Our customers load machines and pack flat boxes by hand, and they have no room for a fenced robot. I want a six-axis collaborative robot arm on its own stand, with a vacuum gripper for flat-topped packs up to 3 kg. We expect to build 1,000 a year. The arm itself has to handle 10 kg at 1350 mm reach. Every joint should turn at least 150° each way and reach 160°/s, and the tool should come back within 0.1 mm. Two people lift the arm onto the stand, so keep it under 45 kg. If the power fails it must hold its load, and a knock on the stopped arm mustn't wreck the joints.

The tool face is ISO 9409-1-50-4-M6, with 24 V at 0.5 A for a sensor. Sealing is IP54. Keep electric wires inside the arm. Our control cabinet supplies 48 V, 500 W on average, and CAN through an M23 connector. It has a foot of 220 by 570 mm and lives in the stand. So does the pendant, which is 250 mm wide, 38 mm thick and weighs 2 kg. The arm should bolt on 900 to 1050 mm above the floor. The frame has to fit a 900 mm square, and everything fixed to it a width of 1100 mm. I'd like it to stand free, with no drilling of the customer's floor. Add a low shelf for 20 kg of tools, and assume people lean on whatever sticks out with 100 N.

We're machine builders: we turn, mill and weld. We can't cut fine gears or wind motors, and casting and moulding dies come from outside. One fitter with hand tools must be able to change a joint at the customer's.

# The design

**What the level arm asks of each joint**

The rated case is the arm stretched level with 10 kg at 1350 mm. At the shoulder, J2, the payload asks 98.1 N × 1.35 m = 132 N m. The arm's own estimated masses add about 139 N m, so J2 must hold 271 N m. The elbow, J3, carries 98.1 × 0.703 = 69 N m plus about 44 N m of forearm and wrist, 113 N m in all.

J5 lies 94 mm behind the tool face. With the load's centre 45 mm in front of that face, it sees 98.1 × 0.139 = 13.6 N m, or 13.9 N m with the tool end. J4 sees about 19 N m. These four numbers set four sizes of joint.

**Geared joints without backlash**

One arcminute of play at J2 is 0.39 mm at the tool, four times the allowed error, so ordinary planetary gears are out. I buy closed, hollow strain wave units, 100 to 1, with a crossed roller bearing inside, and frameless motors to drive them.

| | J1, J2 | J3 | J4 | J5, J6 |
|---|---|---|---|---|
| Reducer size | 32 | 25 | 17 | 14 |
| Mean / peak, N m | 280 / 433 | 140 / 204 | 32 / 70 | 14 / 36 |
| Motor, N m | 4.3 | 2.4 | 0.5 | 0.25 |
| Motor limit, rpm | 3000 | 3800 | 4000 | 4000 |

At 72% efficiency the J2 motor gives 4.3 × 100 × 0.72 = 310 N m, above the reducer's mean rating. At 178°/s it turns at 2967 rpm. Using the largest joint six times would simplify stock, but at about 10 kg each that is 60 kg before any links.

**Links side by side, so that the elbow folds**

If both links lay in one plane, tubes of 110 and 82 mm starting 90 mm from the pivot would meet at atan(55/90) + atan(41/90) = 56°. The elbow would stop near 124°. I set the forearm 123.5 mm to the side instead, which leaves 27.5 mm between the folded tubes. J3 then turns 169° before the wrist meets the shoulder.

Each joint is therefore a T: the output at one end of a barrel, a mounting face on a side branch, and a cap at the other end.

Stiffness sizes the upper arm. Its 110 × 5 mm tube of 6061 lets the tool sag 0.3 mm under the payload; an 82 × 4 mm tube would triple that. Stress is only about 15 MPa in the hardest stop. The tubes are laser welded to turned collars. Both ends are then machined in one fixture, so welding distortion doesn't tilt the axes.

**A joint that one fitter can change**

Screws outside the barrel would need a collar wider than the 150 mm joint. Instead, ten hexagon screws stand in a recess. Their heads pass keyholes in the other part's lip, and a turn of 10 to 13° locks them. The fitter peels off a rubber band, pushes back a plastic ring and tightens them from the side with an open spanner.

At the shoulder, ten M6 screws at 9 kN each grip with 10 × 9000 × 0.15 × 0.061 = 823 N m. The reducer's peak is 433 N m, and an emergency stop is estimated at 1.4 times that, about 606 N m. A radial screw sets the joint's angle.

**Holding the load without power**

An ordinary friction brake needs a magnet strong enough to lift its whole clamping spring. I let a sprung pin drop between the six teeth of a star on the motor shaft, so the solenoid lifts only a pin against its light spring.

The star is clamped between two keyed washers and slips under a blow. At J1 and J2 it slips at 1400 N × 0.1 × 2 faces × 15 mm = 4.2 N m, or 420 N m at the joint. That is above the 271 N m load and below the reducer's peak; the gear's own drag can raise it to the 606 N m of an emergency stop.

The price is a small drop. The motor may turn 60° before the pin catches, 0.6° at the joint, which is up to 14 mm at the tool from J2 and 7 mm from J3. In a normal stop the drives must brake first, and the cabinet must cut power a second later.

**Wires inside, air outside**

A tube that turns with the output runs through each joint. Two 48 V wires and two CAN wires pass through it from board to board. The wrist tubes have an 8 mm bore, which won't take two 6 mm vacuum hoses as well, so the air runs in a strapped conduit outside.

An encoder on the motor shaft and one on the tube give the joint's angle at power-up. A steel plate between them screens their magnets from each other. At the tool, the 48 V and CAN plugs are of different types, so they can't be swapped.

**Castings, turned parts and seals**

At 1,000 to 2,000 a year of each size, the housings justify metal dies. They have 2.8 mm walls next to thick threaded rings and need heat treatment, so I choose gravity die cast A356-T6. Pressure casting would trap gas that blisters in the furnace. The thick branch roots need chills and risers, and the first castings should be X-rayed there. The caps carry little load and are pressure die cast in A380.

Shafts, flanges and end shields are turned and milled in our shop. Rubber bands with a thin lip close the joints, and 3 mm foam squeezed to 2 mm closes the caps.

**A gripper for 3 kg packs**

Four cups pull 4 × 27 = 108 N. Using a third of that for level carrying gives 3.6 kg. They hang on strut profile, on two saddles that slide to suit the pack. The cups sit 150 mm to the side of the tool axis. With a 100 mm high pack, J5 sees about 10 N m of its 14.

The two air valves are normally open. Normally closed ones would cut the ejector's air when the cabinet's 24 V fails, and the pack would fall. The price is that open valves draw air at rest, so the air hose is uncoupled when work ends and the cups are empty.

**A stand that nearly stands free**

The column is a 100 × 8 mm square tube on 80 × 6 mm beams, welded. Under the level arm its bending lowers the tool by about 0.36 mm.

Stand, arm and load weigh about 135.5 kg, and the nearest foot line is 345 mm from the column's axis. That gives 135.5 × 9.81 × 0.345 = 459 N m against tipping. The level arm at rest takes 271 N m. Full torque at J2 is estimated to overturn with up to 1200 N m, which would need about 355 kg of weight. I hold the free-standing arm to 250 mm/s and 1 m/s² instead, and give each foot two holes for M8 floor anchors.

**Building order**

Stator and magnets are glued and cured hot before the greased reducer comes near. Then come reducer and rotor, end shield, brake, motor encoder, flange, wire tube, output encoder and board. J1, J2, the upper arm and J3 are coupled on the stand. Forearm, wrist and tool end are built on the bench and join as one group. Each cap goes on once the wires on both sides of its joint are connected.

**Check against the brief**

- 10 kg at 1350 mm: not yet shown, with J2 at 271 of 280 N m, about 278 with the tool face turned outward, and J5 at 13.9 of 14. These margins rest on estimated masses, so the parts must be weighed; if a rating is passed, the arm must get lighter or that reducer larger. It holds only while the load's centre is on the tool's axis and within 45 mm of the tool face; at 200 mm the limit is 4.5 kg.
- 150° each way: met by the bare arm, 169° at J3 and 175° elsewhere. Missed with the gripper's conduit as strapped: it is estimated to stop J4 near +100° and J5 near −125°. Work beyond that needs more conduit drawn through the straps. J1 to J3 are to be tested over their full travel with the conduit on. On the stand, the column, top plate and rails also block some of J2's lowest angles; how many of them lie within 150° is to be worked out.
- 160°/s: met, 178°/s at the slowest joints, but only with the stand anchored.
- No fence: missed, until a scanner slows the arm near people to a speed that measurement has shown to be safe.
- 0.1 mm repeatability, IP54 and 500 W average: to be tested.
- Under 45 kg: met by estimate, 38.5 kg.
- Holding without power: met by calculation for joints at rest, after the small drop (the stars slip at 420 N m against 278 at J2, 190 against 113 at J3, and 30 against 19 at J4); missed at full speed, where a tooth can be overloaded. The cups hold without the cabinet's 24 V, but only while the shop's stored air lasts; then the pack falls, a miss until the vacuum is stored. How long that takes is to be tested.
- Knock on the stopped arm: the slipping star limits the torque; to be tested. Power loss at full speed can overload a tooth, so stars and pins must be inspected afterwards.
- Tool face and M23: met. 48 V, CAN, and 24 V at 0.5 A: to be tested, once the circuits of the drive boards and the tool board are drawn.
- Wires inside: met for electric wires.
- 3 kg packs: met when carried level, 3.6 kg.
- Mounting height: met, 970 mm.
- Frame and width: met, 800 mm square and about 960 mm over the air hoses.
- Cabinet and pendant: met for the cabinet's foot and the pendant. A rail leaves the cabinet 637 mm of height; its own height and weight are still to be asked. The tray is 246 by 632 mm inside, and the hooks leave 39 mm in front of their screw heads.
- Standing free: met only at 250 mm/s and 1 m/s², with 271 + 271 / 9.81 = 299 of 459 N m; missed at full speed.
- Shelf with 20 kg: met, bending 0.8 mm at its edge with 26 of 235 MPa, but loops of cable take up part of its rear half and must be clipped clear.
- Leaning with 100 N: met at the rails, where 41 N m pulls each M8 bolt with 41 / (2 × 0.024) = 854 N of at least 21 kN. Not shown at the hooks, valves and regulator: the stress in the hooks' 2 mm sheet and in the units' M4 screws is to be worked out.
- Joint change by one fitter: hand tools suffice, but for J1 or J2 the arm beyond must first come off piece by piece; the time is to be tested.
- 1,000 a year: not shown; our hours of turning, milling and welding for each arm are to be worked out. Castings and dies come from outside.

**To be done next**

The model that follows lacks these changes, and all five hold up its release.

1. Ballast low round the column, so that full torque can't tip the stand: 355 − 135.5 = 219.5 kg, plus a margin to be worked out. That is about 28 litres of steel, which still need a place clear of the cables, shelf and tray. The stand gets hard to move.
2. A buffer for the 48 V, so that the drives brake before the pins drop; its size is to be worked out, and the teeth tested for a cut cable.
3. A scanner that slows the arm near people, as J2 and J3 together can swing its tool at 3.11 × 1.35 + 3.89 × 0.703 = 6.9 m/s unfenced; the safe speed is to be found from measured contact forces.
4. A longer loop of conduit at the wrist, for 150° each way at J4 and J5; its length is to be tested, and it may snag.
5. A check valve and a vacuum tank for each pair of cups, so that the pack stays up when the air runs out, and a vent valve, shut without current, to let the pack go, as closing the air valve then no longer does; the tank's size follows from the measured leakage and from how long the pack must hang, which is to be asked.

design.py (build123d, millimetres) builds the pieces and their assembly, and ends with product, the parts list, where each made piece names the folder of its shop programs. Part 1 of 4:

FILE: design.py
"""Six-axis collaborative arm, 10 kg at 1350 mm, with a vacuum gripper, on a welded stand."""

from collections import defaultdict
from dataclasses import dataclass
from functools import cache
from math import cos, hypot, radians, sin, sqrt, tan

from build123d import *


# ---------------------------------------------------------------- axes and pose
SHOULDER_HEIGHT, UPPER_ARM, FOREARM = 163, 647, 600.5
FOREARM_OFFSET, TOOL_OFFSET = 123.5, 94  # upper arm to forearm; J5 to the tool face
POSE = (105, 17.5, 166, -53, 12, 41)  # each axis from its zero, the arm upright
LIMIT = (175, 175, 169, 175, 175, 175)  # J3's module turns 175 like the others, but past 169 wrist 1 meets the shoulder
SPEED = (178, 178, 223, 178, 237, 237)
RATIO, PAYLOAD = 100, 10  # the full payload has its centre within 45 mm of the tool face; 7 kg may lie at 100 mm, 4.5 kg at 200 mm

# ---------------------------------------------------------------- screws, by thread; all in arm and gripper take medium thread locker
PITCH = {2: 0.4, 2.5: 0.45, 3: 0.5, 4: 0.7, 5: 0.8, 6: 1, 8: 1.25, 10: 1.5, 12: 1.75}
CORE = {2: 1.6, 2.5: 2.05, 3: 2.5, 4: 3.3, 5: 4.2, 6: 5, 8: 6.8, 10: 8.5, 12: 10.2}
CLEAR = {2: 2.4, 2.5: 2.7, 3: 3.4, 4: 4.5, 5: 5.5, 6: 6.6, 8: 9, 10: 11, 12: 13.5}
HEAD = {2: 3.8, 2.5: 4.5, 3: 5.5, 4: 7, 5: 8.5, 6: 10, 8: 13, 10: 16}
KEY = {2: 1.5, 2.5: 2, 3: 2.5, 4: 3, 5: 4, 6: 5, 8: 6, 10: 8}
SMALL_KEY = {3: 2, 4: 2.5, 5: 3, 6: 4, 8: 5}  # button and countersunk heads
HEXAGON = {3: (5.5, 2), 4: (7, 2.8), 5: (8, 3.5), 6: (10, 4)}  # across flats, height
CAPTIVE = {3: (6, 0.5), 4: (8, 0.8), 5: (10, 1), 6: (12, 1.6)}  # hard washer under a hexagon head: diameter, thickness
BUTTON = {3: (5.7, 1.65), 4: (7.6, 2.2), 5: (9.5, 2.75), 6: (10.5, 3.3)}
G18, G18_PITCH, G18_CORE = 9.73, 0.907, 8.8  # pipe thread G1/8, put together with thread sealant
DRILL_POINT = 140
LEAD_IN = 0.5  # chamfer on pilots and bores
PILOT_PLAY = 0.02  # comes off the radius of a turned spigot
FLOAT = 0.1  # the same for a coupling's lip, and for the end shield, which centres itself on the rotor's bearing
TIGHT = 0.01  # interference or play: on the radius of a dowel or a sliding bearing ring, on the diameter of a pressed ring
DOWEL_SLOT = 0.6  # between the ends' centres of a radial slot, in which a dowel only clocks the piece


# ---------------------------------------------------------------- keyhole couplings
@dataclass(frozen=True)
class Coupling:
    """Hexagon screws stand in a recess; heads and washers pass keyholes in a lip, and a short turn locks them. Each washer spans its slot, and bears with 160 MPa."""

    pilot: float  # radius of the recess
    circle: float  # radius of the screws
    screw: int
    length: int
    lip: float  # thickness of the lip, depth of the recess
    keyhole: float
    gap: float  # room for the spanner
    twist: float
    lock: int  # thread of the radial locating screw
    lock_length: int

    @property
    def neck(self):
        return self.circle - self.keyhole / 2 - 0.5

    @property
    def engaged(self):
        return self.length - CAPTIVE[self.screw][1] - self.lip


SHOULDER_FACE = Coupling(pilot=69, circle=61, screw=6, length=22, lip=10, keyhole=12.4, gap=8, twist=10, lock=4, lock_length=10)
ELBOW_FACE = Coupling(pilot=53.5, circle=47, screw=5, length=18, lip=8, keyhole=10.4, gap=6, twist=10, lock=4, lock_length=10)
FOREARM_FACE = Coupling(pilot=38, circle=32.5, screw=4, length=14, lip=6, keyhole=8.6, gap=4.5, twist=13, lock=3, lock_length=8)
WRIST_FACE = Coupling(pilot=34.5, circle=30, screw=3, length=12, lip=6, keyhole=6.8, gap=4.5, twist=12, lock=3, lock_length=8)
COUPLING_ANGLES = [a for a in range(30, 360, 30) if a != 180]  # the locating screw lies at 0
SPOT_FACE = 0.5


# ---------------------------------------------------------------- brake, encoders and board, in two sizes
@dataclass(frozen=True)
class Kit:
    name: str
    bearing: tuple  # number, bore, outside, width
    shoulder: float  # radius behind the bearing's inner ring
    shaft: tuple  # rotor shaft: bore, across its two flats, seat of the encoder ring
    tube: tuple  # wire tube: diameter, wall
    hub: tuple  # its hub: flange radius, thickness, boss radius, screw circle radius, screw
    support: tuple  # ball bearing at its rear: number, bore, outside, width
    circlip: tuple  # thickness, groove, lug height, width
    star: tuple  # brake star: root radius, tip radius, tooth width, thickness
    thrust: tuple  # keyed washer on each side of the star: outside, thickness
    washer: tuple  # the springs that press them together: outside, sheet, free height of one, count
    shim: float  # outside of the shim over them
    pin: tuple  # brake pin: radius at which it stands, diameter
    sleeve: tuple  # its guide: diameter, height, spigot
    solenoid: tuple  # diameter, height, nose thread, nose length, pole thickness
    spring: tuple  # in the pin: wire, outside, active coils, length with the pin lifted, free length
    plate: tuple  # support plate: radius, thickness, height over the end shield
    standoff: float  # radius of the three standoffs and the two dowels
    dowel: tuple  # diameter, length
    ring: float  # radius of the encoder rings
    board: float  # radius of the drive board
    laminate: float  # its thickness
    sockets: float  # radius of the sockets under it
    socket_angles: tuple  # in the order of SOCKETS
    phases: float  # pitch of the motor's plug
    bridges: tuple  # they point at that plug: each one across; high switch, low switch and shunt along
    terminals: tuple  # on the board: x of the one at the window, x of the one at the tube, y, pitch
    can: float  # y of the CAN sockets beside them
    wire: float  # diameter of the 48 V wires
    posts: tuple  # angles of the cap posts
    screw: int  # of end shield, posts and cap

    # Heights over the end shield
    lower_clip = property(lambda s: CLIP_RISE - BEARING_SUNK)
    star_foot = property(lambda s: s.lower_clip + s.circlip[0] + s.thrust[1])
    stroke = property(lambda s: round(s.star_foot + s.star[3] + STAR_GAP, 1))
    pole = property(lambda s: s.sleeve[1] + s.solenoid[1] - s.solenoid[4])
    socket_angle = property(lambda s: dict(zip(SOCKETS, s.socket_angles)))


SOCKETS = ("motor encoder", "output encoder", "brake", "thermistor", "motor")
LARGE = Kit("large", bearing=(6805, 25, 37, 7), shoulder=14, shaft=(19, 23, 22), tube=(18, 2), hub=(21, 3, 13, 17, 3), support=(6703, 17, 23, 4), circlip=(1.2, 23.9, 4.4, 3),
            star=(25, 32.5, 7, 3), thrust=(35, 1.5), washer=(50, 1.25, 2.85, 2), shim=35, pin=(31.5, 5), sleeve=(12, 14.5, 10), solenoid=(19, 17, 8, 3, 2),
            spring=(0.35, 3, 25, 11.5, 18.5), plate=(41, 4, 18), standoff=36.5, dowel=(4, 30), ring=17, board=52, laminate=2.4, sockets=44, socket_angles=(86, 118, 190, 207, 248),
            phases=7, bridges=((-9.5, -1.5, 6.5), (18, 27.3, 35.1)), terminals=(26, -34, 3, 5.08), can=-9.5, wire=3, posts=(45, 135, 225, 315), screw=4)
SMALL = Kit("small", bearing=(6802, 15, 24, 5), shoulder=8.3, shaft=(11.6, 13.8, 13.5), tube=(11, 1.5), hub=(12.5, 2, 7, 9.8, 2), support=(6700, 10, 15, 3), circlip=(1, 14.3, 3.6, 2.2),
            star=(14, 19.5, 5, 1.5), thrust=(22, 1), washer=(22, 0.45, 1.25, 1), shim=21, pin=(18.5, 3), sleeve=(8, 9, 6), solenoid=(12, 10, 5, 2.5, 1.5),
            spring=(0.2, 1.8, 14, 6, 10), plate=(27.5, 3, 10), standoff=23.5, dowel=(3, 20), ring=11, board=33.5, laminate=1.6, sockets=28, socket_angles=(84, 124, 198, 217, 243),
            phases=3.96, bridges=((-7.5, -2, 3.5), (10.5, 15.6, 20.4)), terminals=(18, -20, 2.5, 3.5), can=-7, wire=2, posts=(60, 180, 300), screw=3)
SHIELD = 7  # thickness of the end shield
SHIELD_SPIGOT, BEARING_SUNK = 2, 1.5  # the rear bearing floats in its bore: the reducer's own bearings place the rotor along its axis
SHIELD_ANGLES, STANDOFF_ANGLES, DOWEL_ANGLES = range(30, 360, 60), (30, 150, 270), (0, 180)
READER_ANGLE, BRAKE_ANGLE, LEAD_ANGLE = 90, 210, 240
READER, READER_PEG = (10, 16, 4), (2, 1.4, 4.5)  # encoder reader: depth, width, height; its two pegs: diameter, length, spacing
READER_GAP, READER_SCREWS, RING_WIDTH = 0.4, 11.5, 3
RING_GAP = (READER[2] - RING_WIDTH) / 2  # from each encoder ring to the support plate
STAR_TEETH, STAR_GAP, CLIP_RISE, SPRING_BITE, NOSE_PITCH = 6, 0.5, 0.3, 0.2, 0.5
PIN_PLAY = 0.1  # comes off the brake pin's diameter
# A greased star (friction 0.1) slips at 4.2 N m (J1, J2: 1400 N), 1.9 N m (J3: 630 N) or 0.3 N m (wrist: 165 N). Times 100 that is under the peak of
# each reducer, and half as much again as the level arm with its payload asks. With the gear's own drag a stop takes 1.4 times the peak at most, of the
# 1.8 times that such a reducer bears in an emergency. The shim is chosen on the bench to give that torque.
SHIM = 0.5
BOARD, BOARD_HOLE = 1.6, 3.2
CAN_WIRE, CAN_PITCH = 1.2, 1.25
GAP_PAD, GAP_PAD_ROOM, HEAT_RIB = (16, 23, 3), 2.6, 4.5  # soft pad on the switches of a large board, pressed by two ribs in the cap
HUB_LENGTH, HUB_HEADROOM = 8, 0.5
O_RING, O_RING_SEAT, O_RING_GROOVE = 1.5, 1.2, 2
OUTPUT_PROUD, OUTPUT_PILOT = 3, 2  # the reducer's output stands out of its body and enters the flange
RING_LAP, RUNNING_GAP = 2, 0.3
BAND_STRETCH, BAND_BEAD = 0.012, 0.2  # a share of the band's radius; the bead on its still side
LIP_ROOT, LIP_BITE = 1.2, 0.3  # its running lip leans at 45 degrees, and is bent back so far


# ---------------------------------------------------------------- joint modules, in four sizes
@dataclass(frozen=True)
class Reducer:
    """Hollow strain wave unit of the high-torque series, with its crossed roller bearing and seals; diameters."""

    flange: float
    thick: float
    circle: float
    count: int
    screw: int
    length: int  # of the flange's screws
    body: float
    depth: float  # body behind the seat
    out: float  # output face before the seat
    overall: float
    bore: float
    shaft: float
    output: float
    output_circle: float
    dowel: tuple  # two of them in the output: diameter, length
    input: float
    input_circle: float
    input_screw: tuple
    torque: tuple  # the greatest mean torque of a cycle that it and its motor bear, and the peak for speeding up
    grams: tuple  # rigid ring and case, output, wave generator


@dataclass(frozen=True)
class Motor:
    """Frameless brushless motor; diameters."""

    outside: float
    stack: float
    winding: float  # overhang at each end
    inside: float
    bore: float
    rim: float
    slots: int
    torque: float
    amps: float
    rpm: int
    grams: tuple  # stator, rotor


AIR_GAP = 0.6
RIM_SLANT = 15  # of the rim under the cap, highest at the branch
CREASE, CREASE_SLOPE, CREASE_RISE = 0.5, 14, 0.2  # saddle-shaped step round the barrel; rise in diameters
BRANCH_TAPER = 0.93
HOUSING_WALL, RIB, CAST_DRAFT, DECK_STOCK = 2.8, 2.8, 1.5, 1
CAP_WALL, CAP_DRAFT, CAP_BEAD, CAP_LAP = 2.5, 1.5, 2, 2
CAP_GROOVE, CAP_FIELD, CAP_LAND = 1.6, (1.2, 5), 2.5  # between the ribs of a large cap; its plain field, in radii and ribs; the ring round each screw
CAP_LEDGE, CAP_FACET = (3, 2), (0.55, 16)  # round the top of a wrist cap: width, depth; the slopes at its sides: start in radii, angle
GASKET, GASKET_GAP, SEALING_WASHER = 3, 2, 0.5  # the cap lands on its posts with the foam squeezed by a third


@dataclass(frozen=True)
class Module:
    """Origin where the joint's axis (z, toward the cap) meets the axis of the branch (x)."""

    size: int
    radius: float
    nose: float  # origin to the end of the barrel
    band: float  # black gap at the output
    branch: float  # origin to the side face
    branch_radius: float
    blend: float
    rim: float  # height of the slanted rim on the axis
    top: float  # of the cap
    skirt: float  # radius of the bore at the output
    output: Coupling
    side: Coupling
    reducer: Reducer
    motor: Motor
    kit: Kit
    shield_circle: float
    post: tuple  # radius, length
    riser: int  # standoffs under the board
    o_ring: int
    output_length: int  # of the screws in the output flange
    cap_ribs: int
    squeeze: float  # of each spring on the brake star
    ring_wall: float  # of the sliding ring

    seat = property(lambda s: s.reducer.out - s.nose)
    input_end = property(lambda s: s.reducer.overall - s.nose)
    stack_foot = property(lambda s: s.input_end + 1)
    stack_top = property(lambda s: s.stack_foot + s.motor.stack)
    deck = property(lambda s: s.stack_top + s.motor.winding + 3)
    shield_top = property(lambda s: s.deck + SHIELD)
    bearing_foot = property(lambda s: s.shield_top - BEARING_SUNK - s.kit.bearing[3])
    lower_clip = property(lambda s: s.shield_top + s.kit.lower_clip)
    star_foot = property(lambda s: s.shield_top + s.kit.star_foot)
    spring_foot = property(lambda s: s.star_foot + s.kit.star[3] + s.kit.thrust[1])
    upper_clip = property(lambda s: s.spring_foot + s.kit.washer[3] * (s.kit.washer[2] - s.squeeze) + SHIM)
    plate_foot = property(lambda s: s.shield_top + s.kit.plate[2])
    plate_top = property(lambda s: s.plate_foot + s.kit.plate[1])
    shaft_end = property(lambda s: s.plate_foot - RING_GAP)
    board_foot = property(lambda s: s.plate_top + s.riser)
    board_top = property(lambda s: s.board_foot + s.kit.laminate)
    rim_top = property(lambda s: s.rim + s.radius * tan(radians(RIM_SLANT)))
    barrel = property(lambda s: s.radius - CREASE)
    room = property(lambda s: round(s.barrel - HOUSING_WALL - (s.rim_top - s.deck) * tan(radians(1)), 1))
    sleeve = property(lambda s: s.motor.outside / 2 + 3)
    throat = property(lambda s: s.motor.outside / 2 - s.motor.rim + 0.5)  # behind the stator; it takes the end shield's spigot
    wire_way = property(lambda s: round((s.sleeve + s.room) / 2))
    flange_thick = property(lambda s: s.output.lip + s.band)
    flange_face = property(lambda s: -s.nose - s.flange_thick)
    hub_seat = property(lambda s: s.kit.hub[1] + s.kit.hub[4] + HUB_HEADROOM)
    tube_foot = property(lambda s: s.flange_face + s.hub_seat - s.kit.hub[1])
    tube_top = property(lambda s: s.board_foot + 2)
    ring_bore = property(lambda s: s.skirt - RUNNING_GAP - s.ring_wall)
    web = property(lambda s: 6 if s.kit is LARGE else s.stack_top - s.input_end)  # of the rotor hub, under its screws
    window = property(lambda s: (round(0.45 * s.side.circle), round(0.08 * s.side.circle), round(0.56 * s.side.circle), s.room - 4))  # width, from, to, floor


J32 = Module(32, radius=75, nose=88, band=14, branch=95, branch_radius=74, blend=5, rim=60, top=95, skirt=72, output=SHOULDER_FACE, side=SHOULDER_FACE,
             reducer=Reducer(142, 11, 132, 12, 5, 20, 115, 32.5, 25, 64.5, 36, 44, 97, 72, (6, 16), 54, 45, (4, 10), (280, 433), (2450, 850, 400)),
             motor=Motor(115, 25, 6.5, 87, 72, 2.8, 24, 4.3, 30, 3000, (924, 367)),
             kit=LARGE, shield_circle=63.5, post=(58, 65), riser=30, o_ring=56, output_length=25, cap_ribs=17, squeeze=0.9, ring_wall=2)
J25 = Module(25, radius=58, nose=68, band=10, branch=73, branch_radius=57, blend=4, rim=48, top=83, skirt=55.5, output=ELBOW_FACE, side=ELBOW_FACE,
             reducer=Reducer(110, 9, 102, 12, 4, 16, 90, 27.5, 21, 54.5, 29, 35, 76, 57, (5, 16), 42, 35.5, (3, 10), (140, 204), (1180, 400, 200)),
             motor=Motor(85, 23, 5.5, 63, 51, 2.2, 18, 2.4, 21, 3800, (464, 191)),
             kit=LARGE, shield_circle=47.5, post=(45.5, 50), riser=11, o_ring=44, output_length=16, cap_ribs=15, squeeze=0.28, ring_wall=1.6)
J17 = Module(17, radius=44, nose=70.3, band=8, branch=55, branch_radius=42, blend=3, rim=36, top=64, skirt=41, output=WRIST_FACE, side=FOREARM_FACE,
             reducer=Reducer(80, 7, 74, 12, 3, 12, 64, 28.5, 20, 55.5, 19, 24, 54, 40, (3, 10), 32, 25.5, (3, 16), (32, 70), (560, 190, 120)),
             motor=Motor(60, 10, 4.5, 43, 33, 1.8, 18, 0.5, 5.5, 4000, (140, 54)),
             kit=SMALL, shield_circle=33.5, post=(36, 45), riser=25, o_ring=30, output_length=12, cap_ribs=0, squeeze=0.35, ring_wall=1.5)
J14 = Module(14, radius=38.5, nose=45, band=8, branch=49.5, branch_radius=37, blend=3, rim=33, top=64, skirt=36.5, output=WRIST_FACE, side=WRIST_FACE,
             reducer=Reducer(70, 7, 64, 8, 3, 12, 54, 26, 19, 51.5, 14, 18, 45, 34, (3, 10), 27, 21.5, (2.5, 12), (14, 36), (380, 130, 70)),
             motor=Motor(50, 8, 4, 35, 26, 1.6, 18, 0.25, 3, 4000, (85, 33)),
             kit=SMALL, shield_circle=30, post=(31, 25), riser=7, o_ring=24, output_length=12, cap_ribs=0, squeeze=0.35, ring_wall=1.6)
MODULES = (J32, J32, J25, J17, J14, J14)
BOND = 0.025  # glue line round stator, magnet ring and wire tube: toughened epoxy, cured at 120 C, so that the warm housing never pulls on it


# ---------------------------------------------------------------- base, links and tool end
@dataclass(frozen=True)
class Collar:
    """End fitting of a link tube, with the lip of a coupling."""

    face: Coupling
    band: float
    seat: float  # radius under the band
    radius: float
    length: float  # from the mating rim to the tube
    tube: tuple  # diameter, wall
    bore: float


UPPER_TUBE, FORE_TUBE, COLLAR_SPIGOT = (110, 5), (82, 4), 10  # walls
SHOULDER_COLLAR = Collar(SHOULDER_FACE, band=J32.band, seat=J32.skirt - RUNNING_GAP, radius=J32.radius, length=44, tube=UPPER_TUBE, bore=45)
ELBOW_COLLAR = Collar(ELBOW_FACE, band=J25.band, seat=J25.skirt - RUNNING_GAP, radius=J25.radius, length=28, tube=UPPER_TUBE, bore=37)
FOREARM_COLLAR = Collar(FOREARM_FACE, band=6, seat=40, radius=42, length=22, tube=FORE_TUBE, bore=24)
BEND_REACH, BEND_DROP, BEND_WALL = 74, FOREARM_OFFSET - J25.nose - J25.band, 4.5
BEND_ROWS = [((57, -3), (-57, -3), 57), ((58, -3.3), (-55.5, -20), 56.6), ((59, -3.5), (-49, -39), 55), ((60, -3.5), (-37, -57), 52.5), ((61, -3.5), (-19, -72), 49.5),
             ((62.5, -3.5), (3, -82), 46.5), ((64.5, -3.5), (26, -86.5), 44), ((67.5, -3.5), (49, -87.5), 42.4), ((71, -3.5), (71, -87.5), 42)]  # inner point, outer point, half width
BEND_PORTS = (40, 26)  # radii of the openings in its two faces
BEND_CLOCK = -90  # both locating screws lie on the bend's far side
UPPER_SPAN = UPPER_ARM - J32.branch - J25.branch
FORE_SPAN = FOREARM - BEND_REACH - J17.branch
UPPER_LENGTH = UPPER_SPAN - SHOULDER_COLLAR.length - ELBOW_COLLAR.length
FORE_LENGTH = FORE_SPAN - 2 * FOREARM_COLLAR.length

BASE_RADIUS, BASE_FLANGE, BASE_NECK = 108, 20, 73.5
BASE_HEIGHT = SHOULDER_HEIGHT - J32.nose - J32.band
BASE_ROOM, BASE_PORT, BASE_CEILING = 66, 53, 30
BASE_CIRCLE, BASE_BOLTS, BASE_DOWELS, BASE_SPARE, DOWEL = 95, (45, 135, 225, 315), (90, 270), (75, 255), 8
BASE_SPOT, DOWEL_DEPTH = 18, 10
SOCKET_HEIGHT, SOCKET_REACH, SOCKET_BOSS, SOCKET_HOLE, SOCKET_SCREWS = 37, 100, (38, 54), 20, 22.6  # M23 socket with the 28 mm flange

TOOL_RADIUS, TOOL_SEAM, TOOL_RING, TOOL_BORE, TOOL_ROOM, TOOL_PILOT = 37, 9, 14, 22.5, 25, 34
TOOL_LENGTH = TOOL_OFFSET - J14.nose - J14.band
TOOL_FLOOR, TOOL_SOCKET, TOOL_BOARD, TOOL_BOARD_CIRCLE, TOOL_SPACER = 28, 19.5, 24, 19.5, 3
TOOL_SCREWS = [a for a in range(15, 360, 30) if a not in (165, 195)]
TOOL_BOARD_ANGLES, TOOL_SPOT = (90, 210, 330), 11.5
TOOL_THREADS = (8.2, 5.4, 7.5)  # how far the screws of ring, board and tool enter
TOOL_PLUGS = ((8, 4), (8, 6), (5, -4), (5, -4 - CAN_PITCH))  # 48 V and 0 V in a JST PH, CAN high and low in a JST GH: neither fits the other's socket
TOOL_LEAD = (-13, 0)  # plug of the tool socket's lead
ISO_PILOT, ISO_PILOT_HEIGHT, ISO_RECESS, ISO_RECESS_DEPTH, ISO_CIRCLE, ISO_DOWEL = 63, 6, 31.5, 5, 50, 6  # ISO 9409-1-50-4-M6
ISO_ANGLES = (45, 135, 225, 315)

# ---------------------------------------------------------------- gripper
GRIPPER_CLOCK, ADAPTER, STEM_SCREWS = -151, 14, 16
STRUT = 20
STEM, STEM_BACK, BAR_REACH = 190, 28, 150
BAR, BAR_SHIFT, BAR_LAP = 335, 17, 2
STRUT_WASHER = (15, 5.3, 1)  # ISO 7093 M5: it spans the slot, so that the head bears on solid corners
SADDLES = (-95, 125)
SADDLE, SADDLE_CORNER, SADDLE_SCREWS, SADDLE_PLAY = (40, 24, 28), 3, 30, 0.3
CUP_ARM, CUP_SPAN, CUP_HOLDER = (24, 4), 112, (28, 12)  # the four cups pull 108 N: this gripper is rated for 3.6 kg, carried level, a third of that
MANIFOLD = (26, 24, 22)
MANIFOLD_AT = 50
HOSE, TIE, TIES = 6, (3.6, 1), (-46, -28, 49, 77)

# ---------------------------------------------------------------- stand
# Its weight rights the stand with 460 N m; full torque at J2, driving or braking, overturns it with up to 1200 N m. Standing free, the arm is
# therefore held to 250 mm/s and 1 m/s2 by the controller's safety limits: a stop then gives 0.4 J of the 100 J that tipping takes.
# For full speed each foot takes two M8 floor anchors, and is pulled with 500 N at most.
STAND_TOP, STAND_SIDE, STAND_SHIFT, GROUND_GAP = 970, 800, 10, 50
BEAM, BEAM_WALL, BEAM_CORNER, END_CAP = 80, 6, 7, 3  # heavy enough to stand at 10 degrees with the arm stretched and loaded
COLUMN, COLUMN_WALL, COLUMN_CORNER = 100, 8, 9  # wall
TOP_PLATE, TOP_THICK, TOP_CORNER, VENT = 220, 20, 10, 6
COLUMN_LENGTH = STAND_TOP - TOP_THICK - GROUND_GAP
FOOT_INSET, FOOT_PAD, FOOT_BASE = 45, (50, 10), 80
ANCHORS, ANCHOR_SEAT = 54, (18, 9)  # spacing of a foot's two holes; their spot faces: diameter, height
SHELF, SHELF_SCREWS, SHELF_INSET = (278, 554, 4), (-228, 0, 228), 28
TRAY_WASHER = (12, 6.4, 1.6)  # ISO 7089 M6: packs the room that the tray needs in the welded frame
TRAY, TRAY_SHEET, TRAY_FLOOR, TRAY_CENTRE, TRAY_SCREWS, TRAY_SCREW_HEIGHT = (250, STAND_SIDE - 2 * (BEAM + TRAY_WASHER[2]), 45), 2, 95, 275, (-90, 90), 22
HOOK_SHEET, HOOK_FOOT, HOOK_HEIGHT, HOOK_INNER, HOOK_TOP, HOOK_OUTER = 2, 600, 130, 4, 30, 78
HOOK_SHELF, HOOK_BEVEL, HOOK_LIP, HOOK_SCREW_X, HOOK_SCREWS, SPARE_HOLES = 46, 18, (28, 16), 18, (662, 713), 755
RAIL, RAIL_LENGTH, RAIL_HEIGHTS = 45, 395, (792, 757)
RAIL_PLATE, RAIL_PLATE_RISE, RAIL_BOLTS = (90, 114, 15), 28, (28, -62)
VALVE, VALVES, VALVE_SCREWS = (88, 19, 38), (173, 316), 36
REGULATOR_AT, EJECTOR_AT, REGULATOR_SCREWS, EJECTOR_SCREWS = 42, 250, (-76, 28), (-28, 28)
CONDUIT, STRAP = 20, (14, 1.5)
STRAPS = ((104, 28), (250, 33), (508, 78))  # along the forearm from J3, and the angle at which the conduit lies
ELBOW_STRAP = (567, -100)  # the same on the upper arm from J2; it lies on the band under J3
ARM_CABLE, CLIP = 11, (12, 1.5, 2, 8)  # P-clips behind the column: width, ring, tab, screw to cable
SLOT_5 = (5.2, 1.8, 11, 6.5, 4.2)  # opening, lip, width inside, depth, core hole
SLOT_10 = (10, 4.5, 20, 12.5, 6.8)

UP, DOWN = (Align.CENTER, Align.CENTER, Align.MIN), (Align.CENTER, Align.CENTER, Align.MAX)
FLIP = Rot(180, 0, 0)


# ================================================================ features
def polar(radius, angle):
    return radius * cos(radians(angle)), radius * sin(radians(angle))


def around(radius, angles, z=0, flip=False):
    """Places on a circle; flipped ones look down."""
    return [Rot(0, 0, a) * Pos(radius, 0, z) * (FLIP if flip else Pos()) for a in angles]


def evenly(count):
    return [(k + 0.5) * 360 / count for k in range(count)]


def broken(corners):
    """Corners (radius, z) of a closed outline; a third number chamfers that corner."""
    points = []
    for k, (r, z, *size) in enumerate(corners):
        if not size:
            points.append((r, z))
            continue
        for other in (corners[k - 1], corners[(k + 1) % len(corners)]):
            share = size[0] / hypot(other[0] - r, other[1] - z)
            points.append((r + (other[0] - r) * share, z + (other[1] - z) * share))
    return points


def half_section(corners):
    with BuildSketch(Plane.XZ) as half:
        with BuildLine():
            Polyline(*broken(corners), close=True)
        make_face()
    return half.sketch


def point_of(d):
    return d / 2 / tan(radians(DRILL_POINT / 2))


def thread_depth(screw, engaged):
    return round(engaged + 1.6 * PITCH[screw], 1)


def drill_depth(screw, engaged):
    return round(thread_depth(screw, engaged) + 1.6 * PITCH[screw], 1)


@cache
def tapped(screw, engaged):
    """A blind tapped hole from z = 0 downward, for a screw that enters so far."""
    thread, drill, core = thread_depth(screw, engaged), drill_depth(screw, engaged), CORE[screw] / 2
    with BuildPart() as hole:
        revolve(half_section([(0, 0), (screw / 2, 0), (screw / 2, -thread), (core, -thread), (core, -drill), (0, -drill - point_of(2 * core))]), Axis.Z)
    return hole.part


@cache
def dowel_hole(d, depth):
    """Reamed to depth from z = 0 downward, and drilled a little further."""
    pilot = round(d) / 2 - 0.1
    with BuildPart() as hole:
        revolve(half_section([(0, 0), (d / 2, 0), (d / 2, -depth), (pilot, -depth), (pilot, -depth - 1), (0, -depth - 1 - point_of(2 * pilot))]), Axis.Z)
    return hole.part


def sink_size(screw):
    """Countersink for ISO 10642, with the head 0.2 under the face."""
    return round(2.24 * screw + 0.4, 2)


def lock_place(face, radius):
    """Under the head of the locating screw, in a recess whose rim lies on z = 0."""
    return Pos(radius - SPOT_FACE, 0, -face.lip / 2) * Rot(0, 90, 0)


def spot_size(face):
    return BUTTON[face.lock][0] + 1.3


@cache
def coupling_recess(face, radius):
    """What is cut from the receiving side: the recess below z = 0, ten threads, and the hole of the locating screw."""
    with BuildPart() as cut:
        revolve(half_section([(0, -face.lip), (face.pilot, -face.lip), (face.pilot, -LEAD_IN), (face.pilot + LEAD_IN, 0), (face.pilot + LEAD_IN, 3), (0, 3)]), Axis.Z)
        with Locations(around(face.circle, COUPLING_ANGLES, -face.lip)):
            add(tapped(face.screw, face.engaged))
        with Locations(lock_place(face, radius)):
            Cylinder((face.lock + 0.2) / 2, radius - face.pilot + 1, align=DOWN)
            Cylinder(spot_size(face) / 2, 3, align=UP)
    return cut.part


def lock_grip(face, radius):
    return face.lock_length - (radius - SPOT_FACE - face.pilot) + 0.5


@cache
def keyholes(face, radius):
    """What is cut from the lip, which stands on z = 0: ten keyholes, and the thread of the locating screw."""
    with BuildPart() as cut:
        with BuildSketch():
            for angle in COUPLING_ANGLES:
                SlotArc(Edge.make_circle(face.circle, start_angle=angle, end_angle=angle + face.twist), CLEAR[face.screw])
            with Locations([polar(face.circle, a + face.twist) for a in COUPLING_ANGLES]):
                Circle(face.keyhole / 2)
        extrude(amount=face.lip + 1)
        with Locations(Pos(face.pilot, 0, face.lip / 2) * Rot(0, 90, 0)):
            add(tapped(face.lock, lock_grip(face, radius)))
    return cut.part


def lip_corners(face):
    """Lip and spanner groove of the entering side."""
    pilot, back = face.pilot - FLOAT, face.lip + face.gap
    return [(pilot, 0, LEAD_IN), (pilot, face.lip), (face.neck, face.lip), (face.neck, back)]


def side_face(j):
    """The rim of the branch: z out of it, x toward the cap."""
    return Location(Plane((j.branch, 0, 0), x_dir=(0, 0, 1), z_dir=(1, 0, 0)))


def rim_plane(j, lift=0):
    return Plane(Pos(0, 0, j.rim) * Rot(0, -RIM_SLANT, 0)).offset(lift)


# ================================================================ made pieces of a joint module
@cache
def housing_skin(j, stock=0):
    """Barrel, branch and creased skirt as one solid; stock lengthens the two machined ends."""
    slope, crease = tan(radians(CREASE_SLOPE)), 0.045 * 2 * j.radius - j.nose
    rise, foot = CREASE_RISE * 2 * j.radius, -j.nose - stock
    with BuildPart() as skirt:
        for z in (foot - 1, crease + rise + 2):
            with BuildSketch(Plane.XY.offset(z)):
                Ellipse(j.barrel - (z - crease) * slope, j.barrel - (z - crease - rise) * slope)
        loft(ruled=True)
        with Locations((0, 0, foot)):
            Cylinder(j.radius, j.nose, align=UP, mode=Mode.INTERSECT)
    root = BRANCH_TAPER * j.branch_radius
    with BuildPart() as skin:
        with Locations((0, 0, foot)):
            Cylinder(j.barrel, j.top - foot, align=UP, rotation=(0, 0, 180))
        with Locations(Rot(0, 90, 0)):
            Cone(root, j.branch_radius + (j.branch_radius - root) * stock / j.branch, j.branch + stock, align=UP)
        fillet(skin.edges().filter_by(GeomType.BSPLINE), j.blend)
        add(skirt.part)
        split(bisect_by=rim_plane(j), keep=Keep.BOTTOM)
    return skin.part


@cache
def housing_room(j):
    """The cast room under the cap, and six pockets between the wall and the stator's sleeve."""
    floor = j.deck + DECK_STOCK
    bottom = j.seat + 18 if j.reducer.body == j.motor.outside else j.seat + j.reducer.depth + 5
    lean, rib = (floor - bottom) * tan(radians(1)), 2 * j.kit.screw + 2
    with BuildPart() as room:
        revolve(half_section([(j.sleeve + lean, bottom), (j.room - lean, bottom), (j.room + (j.top - floor) * tan(radians(1)), j.top),
                              (0, j.top), (0, floor), (j.sleeve, floor)]), Axis.Z)
        fillet(room.edges().filter_by(GeomType.CIRCLE).group_by(Axis.Z)[0], 1.5)
        for angle in SHIELD_ANGLES:
            with BuildSketch(Plane.YZ.rotated((0, 0, angle))):
                Polygon((-rib / 2 - lean, bottom), (rib / 2 + lean, bottom), (rib / 2, floor), (-rib / 2, floor), align=None)
            extrude(amount=j.radius, mode=Mode.SUBTRACT)
    return room.part


@cache
def side_pockets(j):
    """Pockets between the ribs of the side face, each as deep as the barrel behind it allows."""
    c, mouth, web = j.side, 1.5 - j.side.lip, RIB + 0.8 * (j is J32)
    rings = [(0.40 * c.circle, 0.76 * c.circle, web, range(45, 330, 30)), (0.76 * c.circle + web, c.pilot - 1.8, 2 * c.screw + 1, range(15, 360, 30))]
    with BuildPart() as pockets:
        for inner, outer, rib, angles in rings:
            with BuildSketch(mode=Mode.PRIVATE) as cell:
                Circle(outer)
                Circle(inner, mode=Mode.SUBTRACT)
                with Locations((rib / 2 / sin(radians(15)), 0)):
                    Polygon((0, 0), polar(2 * outer, -15), polar(2 * outer, 15), align=None, mode=Mode.INTERSECT)
                fillet(cell.vertices(), 0.04 * c.circle)
            for angle in angles:
                nearest = max(inner * min(abs(sin(radians(angle - 15))), abs(sin(radians(angle + 15)))), rib / 2)
                depth = min(j.branch + mouth - sqrt((j.radius + 1) ** 2 - nearest**2), 0.4 * j.radius)
                extrude(side_face(j) * Pos(0, 0, mouth) * Rot(0, 0, angle) * FLIP * cell.sketch, amount=round(depth), taper=2)
        with Locations(side_face(j) * Pos(0, 0, mouth)):
            middle = 0.40 * c.circle - web
            Cone(middle - 0.5, middle, j.branch + mouth - j.radius - 1, align=DOWN)
    return pockets.part


def housing_bore(j):
    """Skirt, reducer seat, stator seat and throat, from the output end inward."""
    body, stator, end = j.reducer.body / 2 + PILOT_PLAY, j.motor.outside / 2 + BOND, j.seat + j.reducer.depth + 1
    steps = [(stator, j.seat, LEAD_IN)] if j.reducer.body == j.motor.outside else [(body, j.seat, LEAD_IN), (body, end), (stator, end, LEAD_IN)]
    return [(j.skirt + LEAD_IN, -j.nose), (j.skirt, LEAD_IN - j.nose), (j.skirt, j.seat), *steps, (stator, j.stack_top), (j.throat, j.stack_top), (j.throat, j.deck + 2)]


@cache
def make_housing(j):
    gear, (width, low, high, floor) = j.reducer, j.window
    with BuildPart() as housing:
        add(housing_skin(j))
        add(housing_room(j), mode=Mode.SUBTRACT)
        revolve(half_section([(0, -j.nose), *housing_bore(j), (0, j.deck + 2)]), Axis.Z, mode=Mode.SUBTRACT)
        with Locations((0, 0, j.deck)):  # seat of the end shield
            Cylinder(j.room - 0.5, 2 * DECK_STOCK, align=UP, mode=Mode.SUBTRACT)
        with Locations(around(j.shield_circle, SHIELD_ANGLES, j.deck)):
            add(tapped(j.kit.screw, 4 * j.kit.screw - SHIELD), mode=Mode.SUBTRACT)
        with Locations(around(gear.circle / 2, evenly(gear.count), j.seat, flip=True)):
            add(tapped(gear.screw, gear.length - gear.thick), mode=Mode.SUBTRACT)
        with Locations(side_face(j)):
            add(coupling_recess(j.side, j.branch_radius), mode=Mode.SUBTRACT)
        with BuildSketch(Plane.YZ.offset(floor)):  # window for the wires
            SlotCenterPoint((0, (low + high) / 2), (0, high), width)
        extrude(amount=j.branch, mode=Mode.SUBTRACT)
        add(side_pockets(j), mode=Mode.SUBTRACT)
    return housing.part


def cap_radius(j, z):
    return j.radius + 0.3 - (z - (2 * j.rim - j.rim_top)) * tan(radians(CAP_DRAFT))


def cap_seat(j):
    """Height of the floors of the wells for the cap's screws."""
    return j.shield_top + j.post[1] + CAP_WALL


def cap_wells(j, radius):
    """Round each screw; in a wrist cap they run out to the edge."""
    with BuildSketch() as wells:
        with Locations(around(j.post[0], j.kit.posts)):
            if j.cap_ribs:
                Circle(radius)
            else:
                SlotCenterPoint((10, 0), (0, 0), 2 * radius)
    return wells.sketch


def cap_facets(j, z):
    """The two planes that slope down to the sides of a wrist cap."""
    start, angle = CAP_FACET
    return [Plane(Pos(0, side * start * j.radius, z) * Rot(-side * angle, 0, 0)) for side in (-1, 1)]


def cap_grooves(j):
    """They end short of the rim, and spare a field in the middle and a ring round each screw."""
    pitch, floor = round(2 * (j.radius - 9) / j.cap_ribs, 1), j.top - CAP_GROOVE
    with BuildPart() as grooves:
        with BuildSketch(Plane.XZ):
            with Locations((0, j.top)), GridLocations(pitch, 0, j.cap_ribs, 1):
                Trapezoid(0.55 * pitch, CAP_GROOVE, 70, rotation=180)
        extrude(amount=j.radius, both=True)
        with Locations((0, 0, floor)):
            edge, land = cap_radius(j, j.top) - j.blend - 1, HEAD[j.kit.screw] / 2 + CAP_LAND
            Cone(edge - 0.5, edge + 0.5, 2 * CAP_GROOVE, align=UP, mode=Mode.INTERSECT)
            with Locations(around(j.post[0], j.kit.posts)):
                Cone(land + 1, land, 2 * CAP_GROOVE, align=UP, mode=Mode.SUBTRACT)
        with BuildSketch(Plane.XY.offset(floor)):
            SlotOverall(CAP_FIELD[0] * j.radius, CAP_FIELD[1] * pitch + 1, rotation=90)
        extrude(amount=2 * CAP_GROOVE, taper=20, mode=Mode.SUBTRACT)
    return grooves.part


def over_switches(kit):
    """The middle of a board's six switches; x runs along the bridges."""
    across, along = kit.bridges
    return Rot(0, 0, kit.socket_angle["motor"]) * Pos(sum(along[:2]) / 2, across[1])


@cache
def cap_skin(j):
    low, bead, eaves = 2 * j.rim - j.rim_top - 6, round(0.09 * j.radius + 1.5), j.top if j.cap_ribs else j.top - CAP_LEDGE[1]
    with BuildPart() as rim:
        revolve(half_section([(0, low), (j.radius + CAP_BEAD + 0.8, low), (j.radius + CAP_BEAD + 0.8 - (j.top - low) * tan(radians(1)), j.top), (0, j.top)]), Axis.Z)
        split(bisect_by=rim_plane(j, bead), keep=Keep.BOTTOM)
        fillet(rim.faces().sort_by(Axis.Z)[-1].edges(), 1.8)
    with BuildPart() as skin:
        revolve(half_section([(0, low), (cap_radius(j, low), low), (cap_radius(j, eaves), eaves), (0, eaves)]), Axis.Z)
        fillet(skin.faces().sort_by(Axis.Z)[-1].edges(), j.blend if j.cap_ribs else CAP_LEDGE[1])
        if j.cap_ribs:
            add(cap_grooves(j), mode=Mode.SUBTRACT)
        else:
            with Locations((0, 0, eaves)):  # raised top
                plateau = cap_radius(j, eaves) - CAP_LEDGE[0]
                Cone(plateau, plateau - 0.5, CAP_LEDGE[1], align=UP)
            fillet(skin.faces().sort_by(Axis.Z)[-1].edges(), 1.5)
            for facet in cap_facets(j, j.top):
                split(bisect_by=facet, keep=Keep.BOTTOM)
        add(rim.part)
        split(bisect_by=rim_plane(j, -CAP_LAP), keep=Keep.TOP)
        with Locations((-j.radius - CAP_BEAD - 0.4, 0, low)):  # where the gate is trimmed off
            Box(5, j.radius, j.top, align=(Align.MAX, Align.CENTER, Align.MIN), mode=Mode.SUBTRACT)
        extrude(Pos(0, 0, j.top) * cap_wells(j, HEAD[j.kit.screw] / 2 + 0.9), cap_seat(j) - j.top, taper=4, mode=Mode.SUBTRACT)
    return skin.part


@cache
def cap_room(j):
    low, roof, foot = 2 * j.rim - j.rim_top - 8, j.top - CAP_WALL - 0.5 * bool(j.cap_ribs), j.shield_top + j.post[1]
    with BuildPart() as rabbet:
        with Locations((0, 0, low)):
            Cone(j.radius + 0.8, j.radius + 0.8 - (j.top - low) * tan(radians(1)), j.top - low, align=UP)
        split(bisect_by=rim_plane(j, GASKET_GAP), keep=Keep.BOTTOM)
    with BuildPart() as room:
        revolve(half_section([(0, low), (cap_radius(j, low) - CAP_WALL, low), (cap_radius(j, roof) - CAP_WALL, roof), (0, roof)]), Axis.Z)
        if j.cap_ribs:
            fillet(room.faces().sort_by(Axis.Z)[-1].edges(), j.blend - 1.5)
            with BuildSketch(Plane.XY.offset(roof)):  # two ribs take the heat of the switches
                with Locations(over_switches(j.kit)), GridLocations(j.kit.bridges[1][1] - j.kit.bridges[1][0], 0, 2, 1):
                    RectangleRounded(HEAT_RIB, GAP_PAD[1], 1.5)
            extrude(amount=j.board_top + GAP_PAD_ROOM - roof, taper=CAP_DRAFT, mode=Mode.SUBTRACT)
        else:
            chamfer(room.faces().sort_by(Axis.Z)[-1].edges(), CAP_LEDGE[0] + 0.5)
            for facet in cap_facets(j, roof):
                split(bisect_by=facet, keep=Keep.BOTTOM)
        add(rabbet.part)
        extrude(Pos(0, 0, j.top) * cap_wells(j, HEAD[j.kit.screw] / 2 + 3.2), foot - j.top, taper=4, mode=Mode.SUBTRACT)  # bosses that stand on the posts
    return room.part


@cache
def make_cap(j):
    with BuildPart() as cap:
        add(cap_skin(j))
        add(cap_room(j), mode=Mode.SUBTRACT)
        with Locations(around(j.post[0], j.kit.posts, cap_seat(j))):
            Hole(CLEAR[j.kit.screw] / 2, 4)
    return cap.part


def gasket_radii(j):
    return j.barrel - 3, j.barrel + 0.2


@cache
def make_cap_gasket(j):
    inner, outer = gasket_radii(j)
    with BuildPart() as gasket:
        with BuildSketch():
            Ellipse(outer / cos(radians(RIM_SLANT)), outer)
            Ellipse(inner / cos(radians(RIM_SLANT)), inner, mode=Mode.SUBTRACT)
        extrude(amount=GASKET)
    return gasket.part


def flange_section(j):
    hub, _, boss, _, _ = j.kit.hub
    back, rim, seal = j.flange_thick, round(j.ring_bore - 0.2, 1), j.o_ring / 2 + O_RING
    pilot, bore = j.reducer.output / 2 + PILOT_PLAY, boss
    outside = [*lip_corners(j.output), (rim, j.output.lip + j.output.gap), (rim, back + OUTPUT_PILOT, LEAD_IN)]
    inside = [(hub + 0.5, 0, LEAD_IN), (hub + 0.5, j.hub_seat), (bore, j.hub_seat, LEAD_IN), (bore, back - O_RING_SEAT),
              (seal, back - O_RING_SEAT), (seal, back), (pilot, back), (pilot, back + OUTPUT_PILOT, LEAD_IN)]
    return outside + inside[::-1]


def output_seat(j):
    """Depth of the counterbores in the output flange."""
    return j.flange_thick - j.output_length + 1.5 * j.reducer.screw


def dowel_room(j):
    """Depth of the dowels' slots in the output flange."""
    return j.reducer.dowel[1] / 2 + 0.5


def mating_radius(face):
    return {SHOULDER_FACE: J32, ELBOW_FACE: J25, WRIST_FACE: J14, FOREARM_FACE: J17}[face].branch_radius


@cache
def make_output_flange(j):
    gear, (_, thick, _, circle, screw) = j.reducer, j.kit.hub
    with BuildPart() as flange:
        revolve(half_section(flange_section(j)), Axis.Z)
        add(keyholes(j.output, mating_radius(j.output)), mode=Mode.SUBTRACT)
        with Locations(around(gear.output_circle / 2, evenly(gear.count), flip=True)):
            CounterBoreHole(CLEAR[gear.screw] / 2, (HEAD[gear.screw] + 0.5) / 2, output_seat(j))
        with BuildSketch(Plane.XY.offset(j.flange_thick)):  # the pilot centres it, and the dowels take only torque
            with Locations(around(gear.output_circle / 2, DOWEL_ANGLES)):
                SlotCenterToCenter(DOWEL_SLOT, gear.dowel[0] + 2 * TIGHT)
        extrude(amount=-dowel_room(j), mode=Mode.SUBTRACT)
        with Locations(around(circle, evenly(4), j.hub_seat, flip=True)):
            add(tapped(screw, 2 * screw + 2 - thick), mode=Mode.SUBTRACT)
    return flange.part


def clip_grooves(j):
    """Lower flank and width of each circlip groove, DIN 471; the star's spring holds the clips against the outer flanks."""
    thick = j.kit.circlip[0]
    return [(j.lower_clip, thick + 0.1), (j.upper_clip - 0.1, thick + 0.1)]


def shaft_section(j):
    journal, hub, foot = j.kit.bearing[1] / 2, j.motor.bore / 2 - BOND, j.input_end - 2
    bore, socket, seat = j.kit.shaft[0] / 2, j.reducer.input / 2 + PILOT_PLAY, (j.kit.shaft[2] + TIGHT) / 2
    step, ledge = j.lower_clip + 0.3, j.shaft_end - RING_WIDTH  # the bearing's seat ends in the lower groove; the encoder ring stops on the ledge
    outside = [(hub + 2, foot, 0.3), (hub + 2, j.stack_foot), (hub, j.stack_foot), (hub, j.stack_top, 0.3), (j.kit.shoulder, j.stack_top), (j.kit.shoulder, j.bearing_foot),
               (journal + TIGHT / 2, j.bearing_foot), (journal + TIGHT / 2, step), (journal - BOND, step + 0.3), (journal - BOND, ledge, 0.2), (seat, ledge), (seat, j.shaft_end, 0.3)]
    inside = [(socket, foot, 0.3), (socket, j.input_end), (bore, j.input_end), (bore, j.shaft_end)]
    return outside + inside[::-1]


def flats_foot(j):
    """The two flats that drive the thrust washers run out in the lower groove."""
    return j.lower_clip + j.kit.circlip[0] / 2


def hub_well(j):
    """Radii of the ring-shaped well that lightens the largest rotor hub."""
    return (j.kit.shoulder + 0.5, j.motor.bore / 2 - 2.5) if j is J32 else None


@cache
def make_rotor_shaft(j):
    with BuildPart() as shaft:
        revolve(half_section(shaft_section(j)), Axis.Z)
        for z, width in clip_grooves(j):
            with BuildSketch(Plane.XY.offset(z)):
                Circle(j.kit.shoulder)
                Circle(j.kit.circlip[1] / 2, mode=Mode.SUBTRACT)
            extrude(amount=width, mode=Mode.SUBTRACT)
        with Locations(around(j.kit.shaft[1] / 2, (0, 180), flats_foot(j))):
            Box(j.kit.shoulder, 2 * j.kit.shoulder, j.shaft_end - flats_foot(j), align=(Align.MIN, Align.CENTER, Align.MIN), mode=Mode.SUBTRACT)
        if hub_well(j):
            with BuildSketch(Plane.XY.offset(j.input_end + j.web)):
                Circle(hub_well(j)[1])
                Circle(hub_well(j)[0], mode=Mode.SUBTRACT)
            extrude(amount=j.motor.stack, mode=Mode.SUBTRACT)
        with Locations(around(j.reducer.input_circle / 2, evenly(6), j.input_end + j.web)):
            Hole(CLEAR[j.reducer.input_screw[0]] / 2)
            if j.kit is LARGE:
                Cylinder((HEAD[j.reducer.input_screw[0]] + 0.5) / 2, j.motor.stack, align=UP, mode=Mode.SUBTRACT)
    return shaft.part


def shield_section(j):
    spigot, bore = j.throat - FLOAT, j.kit.bearing[2] / 2 + TIGHT
    outside = [(spigot, -SHIELD_SPIGOT, LEAD_IN), (spigot, 0), (j.room - 1, 0, 0.3), (j.room - 1, SHIELD, 0.3)]
    inside = [(bore, -SHIELD_SPIGOT, LEAD_IN), (bore, SHIELD, 0.3)]
    return outside + inside[::-1]


def creep_groove(kit):
    """Floor and middle of the groove for the O-ring that keeps the floating outer ring from turning."""
    return kit.bearing[2] / 2 + O_RING_SEAT, SHIELD - BEARING_SUNK - kit.bearing[3] / 2


def shield_notches(j):
    """Angle, radius of the round end, and width: for the harness and for the motor's leads."""
    return [(0, j.wire_way + 1.5 * j.kit.wire, 3 * j.kit.screw + 3), (LEAD_ANGLE, lead_radius(j) + j.kit.wire, 3 * j.kit.screw)]

def lead_radius(j):
    return j.motor.outside / 2 - j.motor.rim - 0.5 - j.kit.wire


@cache
def make_end_shield(j):
    with BuildPart() as shield:
        revolve(half_section(shield_section(j)), Axis.Z)
        floor, middle = creep_groove(j.kit)
        with Locations((0, 0, middle)):
            Cylinder(floor, O_RING_GROOVE, mode=Mode.SUBTRACT)
        with Locations(around(j.shield_circle, SHIELD_ANGLES)):
            Hole(CLEAR[j.kit.screw] / 2)
        with Locations(around(j.post[0], j.kit.posts)):
            Hole(j.kit.screw / 2)
        with Locations(around(j.kit.standoff, STANDOFF_ANGLES)):
            Hole(3 / 2)
        with Locations(around(j.kit.standoff, DOWEL_ANGLES)):
            Hole(j.kit.dowel[0] / 2 - TIGHT)
        with Locations(polar(j.kit.pin[0], BRAKE_ANGLE)):
            Hole(j.kit.sleeve[2] / 2)
        with BuildSketch():
            for angle, radius, width in shield_notches(j):
                SlotCenterPoint(polar(radius + 20, angle), polar(radius, angle), width)
        extrude(amount=SHIELD, both=True, mode=Mode.SUBTRACT)
    return shield.part


@cache
def make_brake_star(kit):
    root, tip, tooth, thick = kit.star
    with BuildPart() as star:
        with BuildSketch() as flat:
            Circle(root)
            with PolarLocations(0, STAR_TEETH):
                Rectangle(tip, tooth, align=(Align.MIN, Align.CENTER))
            fillet(flat.vertices().filter_by(lambda v: abs(v.Y) > 1), thick / 2)
            Circle(kit.bearing[1] / 2 + 0.1, mode=Mode.SUBTRACT)
        extrude(amount=thick)
    return star.part


@cache
def make_thrust_washer(kit):
    with BuildPart() as washer:
        with BuildSketch(mode=Mode.PRIVATE) as bore:
            Circle(kit.bearing[1] / 2 + 0.1)
            Rectangle(kit.shaft[1] + 0.15, kit.thrust[0], mode=Mode.INTERSECT)
        with BuildSketch():
            Circle(kit.thrust[0] / 2)
            add(bore.sketch, mode=Mode.SUBTRACT)
        extrude(amount=kit.thrust[1])
    return washer.part


def reader_place(kit):
    return Rot(0, 0, READER_ANGLE) * Pos(kit.ring + READER_GAP + READER[0] / 2, 0)


def reader_holes(kit, spacing):
    return [reader_place(kit) * Pos(0, y) for y in (-spacing / 2, spacing / 2)]


@cache
def make_support_plate(kit):
    """It holds the wire tube's bearing and both readers, and screens one magnetic ring from the other."""
    radius, thick, _ = kit.plate
    with BuildPart() as plate:
        with BuildSketch():
            Circle(radius)
            SlotCenterPoint(polar(radius, BRAKE_ANGLE), polar(kit.pin[0], BRAKE_ANGLE), kit.solenoid[0] + 2, mode=Mode.SUBTRACT)  # clear of the solenoid
            with Locations(Rot(0, 0, kit.socket_angle["motor"]) * Pos(kit.sockets - 5.5, 1.5 * kit.phases + 1)):  # and of the motor's plug
                Rectangle(radius, 0.8 * radius, align=(Align.MIN, Align.MAX), mode=Mode.SUBTRACT)
        extrude(amount=thick)
        with Locations((0, 0, thick)):
            CounterSinkHole(kit.support[2] / 2 + TIGHT, kit.support[2] / 2 + TIGHT + LEAD_IN, counter_sink_angle=90)
        with Locations(around(kit.standoff, STANDOFF_ANGLES)):
            Hole(CLEAR[3] / 2)
        with Locations(around(kit.standoff, DOWEL_ANGLES)):
            Hole(kit.dowel[0] / 2 + TIGHT)
        with Locations(reader_holes(kit, READER_SCREWS)):
            Hole(CLEAR[2] / 2)
        with Locations(reader_holes(kit, READER_PEG[2])):
            Hole(READER_PEG[0] / 2 + TIGHT)
    return plate.part


def pin_section(kit):
    """The spring stands in a hole in its head."""
    radius, length, hole = (kit.pin[1] - PIN_PLAY) / 2, kit.pole - kit.stroke, kit.spring[1] / 2 + 0.1
    return [(0, 0), (radius, 0, 0.3), (radius, length), (hole, length), (hole, length - kit.spring[3]), (0, length - kit.spring[3])]


@cache
def make_brake_pin(kit):  # the solenoid's armature
    with BuildPart() as pin:
        revolve(half_section(pin_section(kit)), Axis.Z)
    return pin.part


def pin_sleeve_section(kit):
    (d, height, spigot), (_, _, nose, engaged, _), bore = kit.sleeve, kit.solenoid, kit.pin[1] / 2
    press, thread, core = spigot / 2 + 1.5 * TIGHT, height - engaged - 1.6 * NOSE_PITCH, height - engaged - 3.2 * NOSE_PITCH
    return [(0, -SHIELD), (press, -SHIELD, LEAD_IN), (press, 0), (d / 2, 0), (d / 2, height, 0.3), (nose / 2, height), (nose / 2, thread),
            ((nose - NOSE_PITCH) / 2, thread), ((nose - NOSE_PITCH) / 2, core), (bore, core), (bore, 0), (0, 0)]


def sleeve_window(kit):
    """The window for the star's teeth: how far past the pin's axis it goes, its floor and its height."""
    return kit.star[1] + STAR_GAP + 0.1 - kit.pin[0], kit.star_foot - STAR_GAP, kit.star[3] + 2 * STAR_GAP


@cache
def make_pin_sleeve(kit):
    """It holds the pin over and under the star and leads the blow into the end shield; a punch on the floor of its bore presses it in."""
    back_wall, floor, height = sleeve_window(kit)
    with BuildPart() as sleeve:
        revolve(half_section(pin_sleeve_section(kit)), Axis.Z)
        with Locations((back_wall, 0, floor)):
            Box(kit.sleeve[0], kit.sleeve[0] + 2, height, align=(Align.MAX, Align.CENTER, Align.MIN), mode=Mode.SUBTRACT)
    return sleeve.part


@cache
def make_sleeve(outside, inside, length):
    with BuildPart() as sleeve:
        Cylinder(outside / 2, length, align=UP)
        Hole(inside / 2)
    return sleeve.part


def make_brake_spring(kit):  # with 2.3 N (large) or 1.1 N it throws the pin at least 1 mm deep between two teeth at full speed
    wire, outside, _, lifted, _ = kit.spring
    return make_sleeve(outside, outside - 2 * wire, lifted + kit.stroke)


def wire_tube_section(j):
    """A seat and a shoulder at each end: for the hub, and for the bearing with the encoder ring."""
    (d, wall), seat, foot = j.kit.tube, j.kit.support[1] / 2, j.tube_foot
    ledge, relief, top = j.plate_foot - foot, j.plate_top + READER[2] - foot, j.tube_top - foot
    return [(d / 2 - wall, 0), (seat, 0, 0.3), (seat, HUB_LENGTH), (d / 2, HUB_LENGTH), (d / 2, ledge), (seat + TIGHT / 2, ledge), (seat + TIGHT / 2, relief),
            (seat - 0.1, relief + 0.5), (seat - 0.1, top, 0.3), (d / 2 - wall, top)]


@cache
def make_wire_tube(j):
    with BuildPart() as tube:
        revolve(half_section(wire_tube_section(j)), Axis.Z)
    return tube.part


def hub_section(kit):
    flange, thick, boss, _, _ = kit.hub
    bore = kit.support[1] / 2 + BOND
    return [(bore, 0, 0.3), (flange, 0, 0.3), (flange, thick), (boss - PILOT_PLAY, thick), (boss - PILOT_PLAY, HUB_LENGTH, LEAD_IN), (bore, HUB_LENGTH, 0.3)]


@cache
def make_tube_hub(kit):
    with BuildPart() as hub:
        revolve(half_section(hub_section(kit)), Axis.Z)
        with Locations(around(kit.hub[3], evenly(4))):
            Hole(CLEAR[kit.hub[4]] / 2)
    return hub.part


def board_notches(kit):
    """Angle, distance from the axis and radius: round the cap's posts, and for the harness."""
    j = J25 if kit is LARGE else J14
    return [(a, j.post[0] + kit.screw - 2, HEXAGON[kit.screw][0] - 0.5) for a in kit.posts] + [(0, kit.board + 2, 3.5 * kit.wire)]


@cache
def make_drive_board(kit):
    with BuildPart() as board:
        with BuildSketch():
            Circle(kit.board)
            Circle(kit.support[1] / 2 + 1, mode=Mode.SUBTRACT)
            for angle, distance, radius in board_notches(kit):
                with Locations(polar(distance, angle)):
                    Circle(radius, mode=Mode.SUBTRACT)
            with Locations(around(kit.standoff, STANDOFF_ANGLES)):
                Circle(BOARD_HOLE / 2, mode=Mode.SUBTRACT)
        extrude(amount=kit.laminate)
    return board.part


def ring_start(j):
    """The ring of wrist 1 stands back, so that its band can close in on the slimmer wrist 2."""
    return 2.5 if j is J17 else 0.2


def ring_section(j):
    length = j.band + RING_LAP - ring_start(j)
    lean = length * tan(radians(0.6))
    return [(j.ring_bore, 0), (j.ring_bore + j.ring_wall, 0), (j.ring_bore + j.ring_wall - lean, length), (j.ring_bore + lean, length)]


@cache
def make_sliding_ring(j):  # it slides back into the skirt to let the spanner in
    with BuildPart() as ring:
        revolve(half_section(ring_section(j)), Axis.Z)
    return ring.part


def lip_foot(j):
    """Free radius of a band's bore, radius of its lip's edge, and the height from which the lip rises."""
    under = j.seat if j is FOREARM_COLLAR else j.skirt - RUNNING_GAP
    seat, tip = round((1 - BAND_STRETCH) * under, 1), round((under + j.radius) / 2, 1)
    return seat, tip, j.band + LIP_BITE - (tip - seat)


def band_section(j):
    """A bead lies on the mating rim. A thin lip with room to bend presses with 10 to 15 N on the collar or, greased, on the turning skirt."""
    (seat, tip, foot), outer, top = lip_foot(j), j.radius + 0.3, j.band + LIP_BITE
    bead = lambda r: [(r, 0), (r + 0.3, -BAND_BEAD), (r + 0.7, -BAND_BEAD), (r + 1, 0)]
    upper = [(outer, foot, 0.5), (seat + LIP_ROOT, foot, 0.4), (tip + LIP_ROOT / 2, top - LIP_ROOT / 2), (tip, top), (seat, foot)]
    if j is J17:
        neck = J14.branch_radius - 1
        return [*bead(neck), (neck + 3, 0), (outer, 4), *upper, (seat, ring_start(j)), (neck, ring_start(j))]
    return [*bead(seat), (outer, 0, 0.8), *upper]


@cache
def make_sealing_band(j):
    with BuildPart() as band:
        revolve(half_section(band_section(j)), Axis.Z)
    return band.part


# ================================================================ base, links and tool end
BASE_FACE = Pos(0, 0, BASE_HEIGHT) * Rot(0, 0, 180)
SOCKET_FACE = Pos(SOCKET_REACH, 0, SOCKET_HEIGHT) * Rot(0, 90, 0)
SOCKET_PLACES = [SOCKET_FACE * at for at in GridLocations(SOCKET_SCREWS, SOCKET_SCREWS, 2, 2)]


@cache
def base_skin(stock=0):
    lean, (width, height) = tan(radians(CAST_DRAFT)), SOCKET_BOSS
    top = BASE_HEIGHT + stock
    with BuildPart() as casting:
        revolve(half_section([(0, -stock), (BASE_RADIUS + stock * lean, -stock), (BASE_RADIUS - BASE_FLANGE * lean, BASE_FLANGE),
                              (BASE_NECK + (BASE_HEIGHT - BASE_FLANGE) * lean, BASE_FLANGE), (BASE_NECK - stock * lean, top), (0, top)]), Axis.Z)
        fillet(casting.edges().filter_by(GeomType.CIRCLE).filter_by_position(Axis.Z, BASE_FLANGE - 1, BASE_FLANGE + 1), 4)
        with BuildPart(mode=Mode.PRIVATE) as boss:  # for the socket
            with BuildSketch(Plane.XY.offset(BASE_FLANGE - 1)):
                with Locations((BASE_PORT, 0)):
                    RectangleRounded(SOCKET_REACH + 2.5 - BASE_PORT, width + 2, 3, align=(Align.MIN, Align.CENTER))
            extrude(amount=height - BASE_FLANGE + 1, taper=CAST_DRAFT)
            fillet(boss.faces().sort_by(Axis.Z)[-1].edges(), 1.5)
        add(boss.part)
    return casting.part


def base_room(stock=0):
    lean, top = tan(radians(CAST_DRAFT)), BASE_HEIGHT + stock
    with BuildPart() as room:
        revolve(half_section([(0, -stock), (BASE_ROOM + stock * lean, -stock), (BASE_ROOM - BASE_FLANGE * lean, BASE_FLANGE), (BASE_PORT, BASE_CEILING),
                              (BASE_PORT - (top - BASE_CEILING) * lean, top), (0, top)]), Axis.Z)
    return room.part
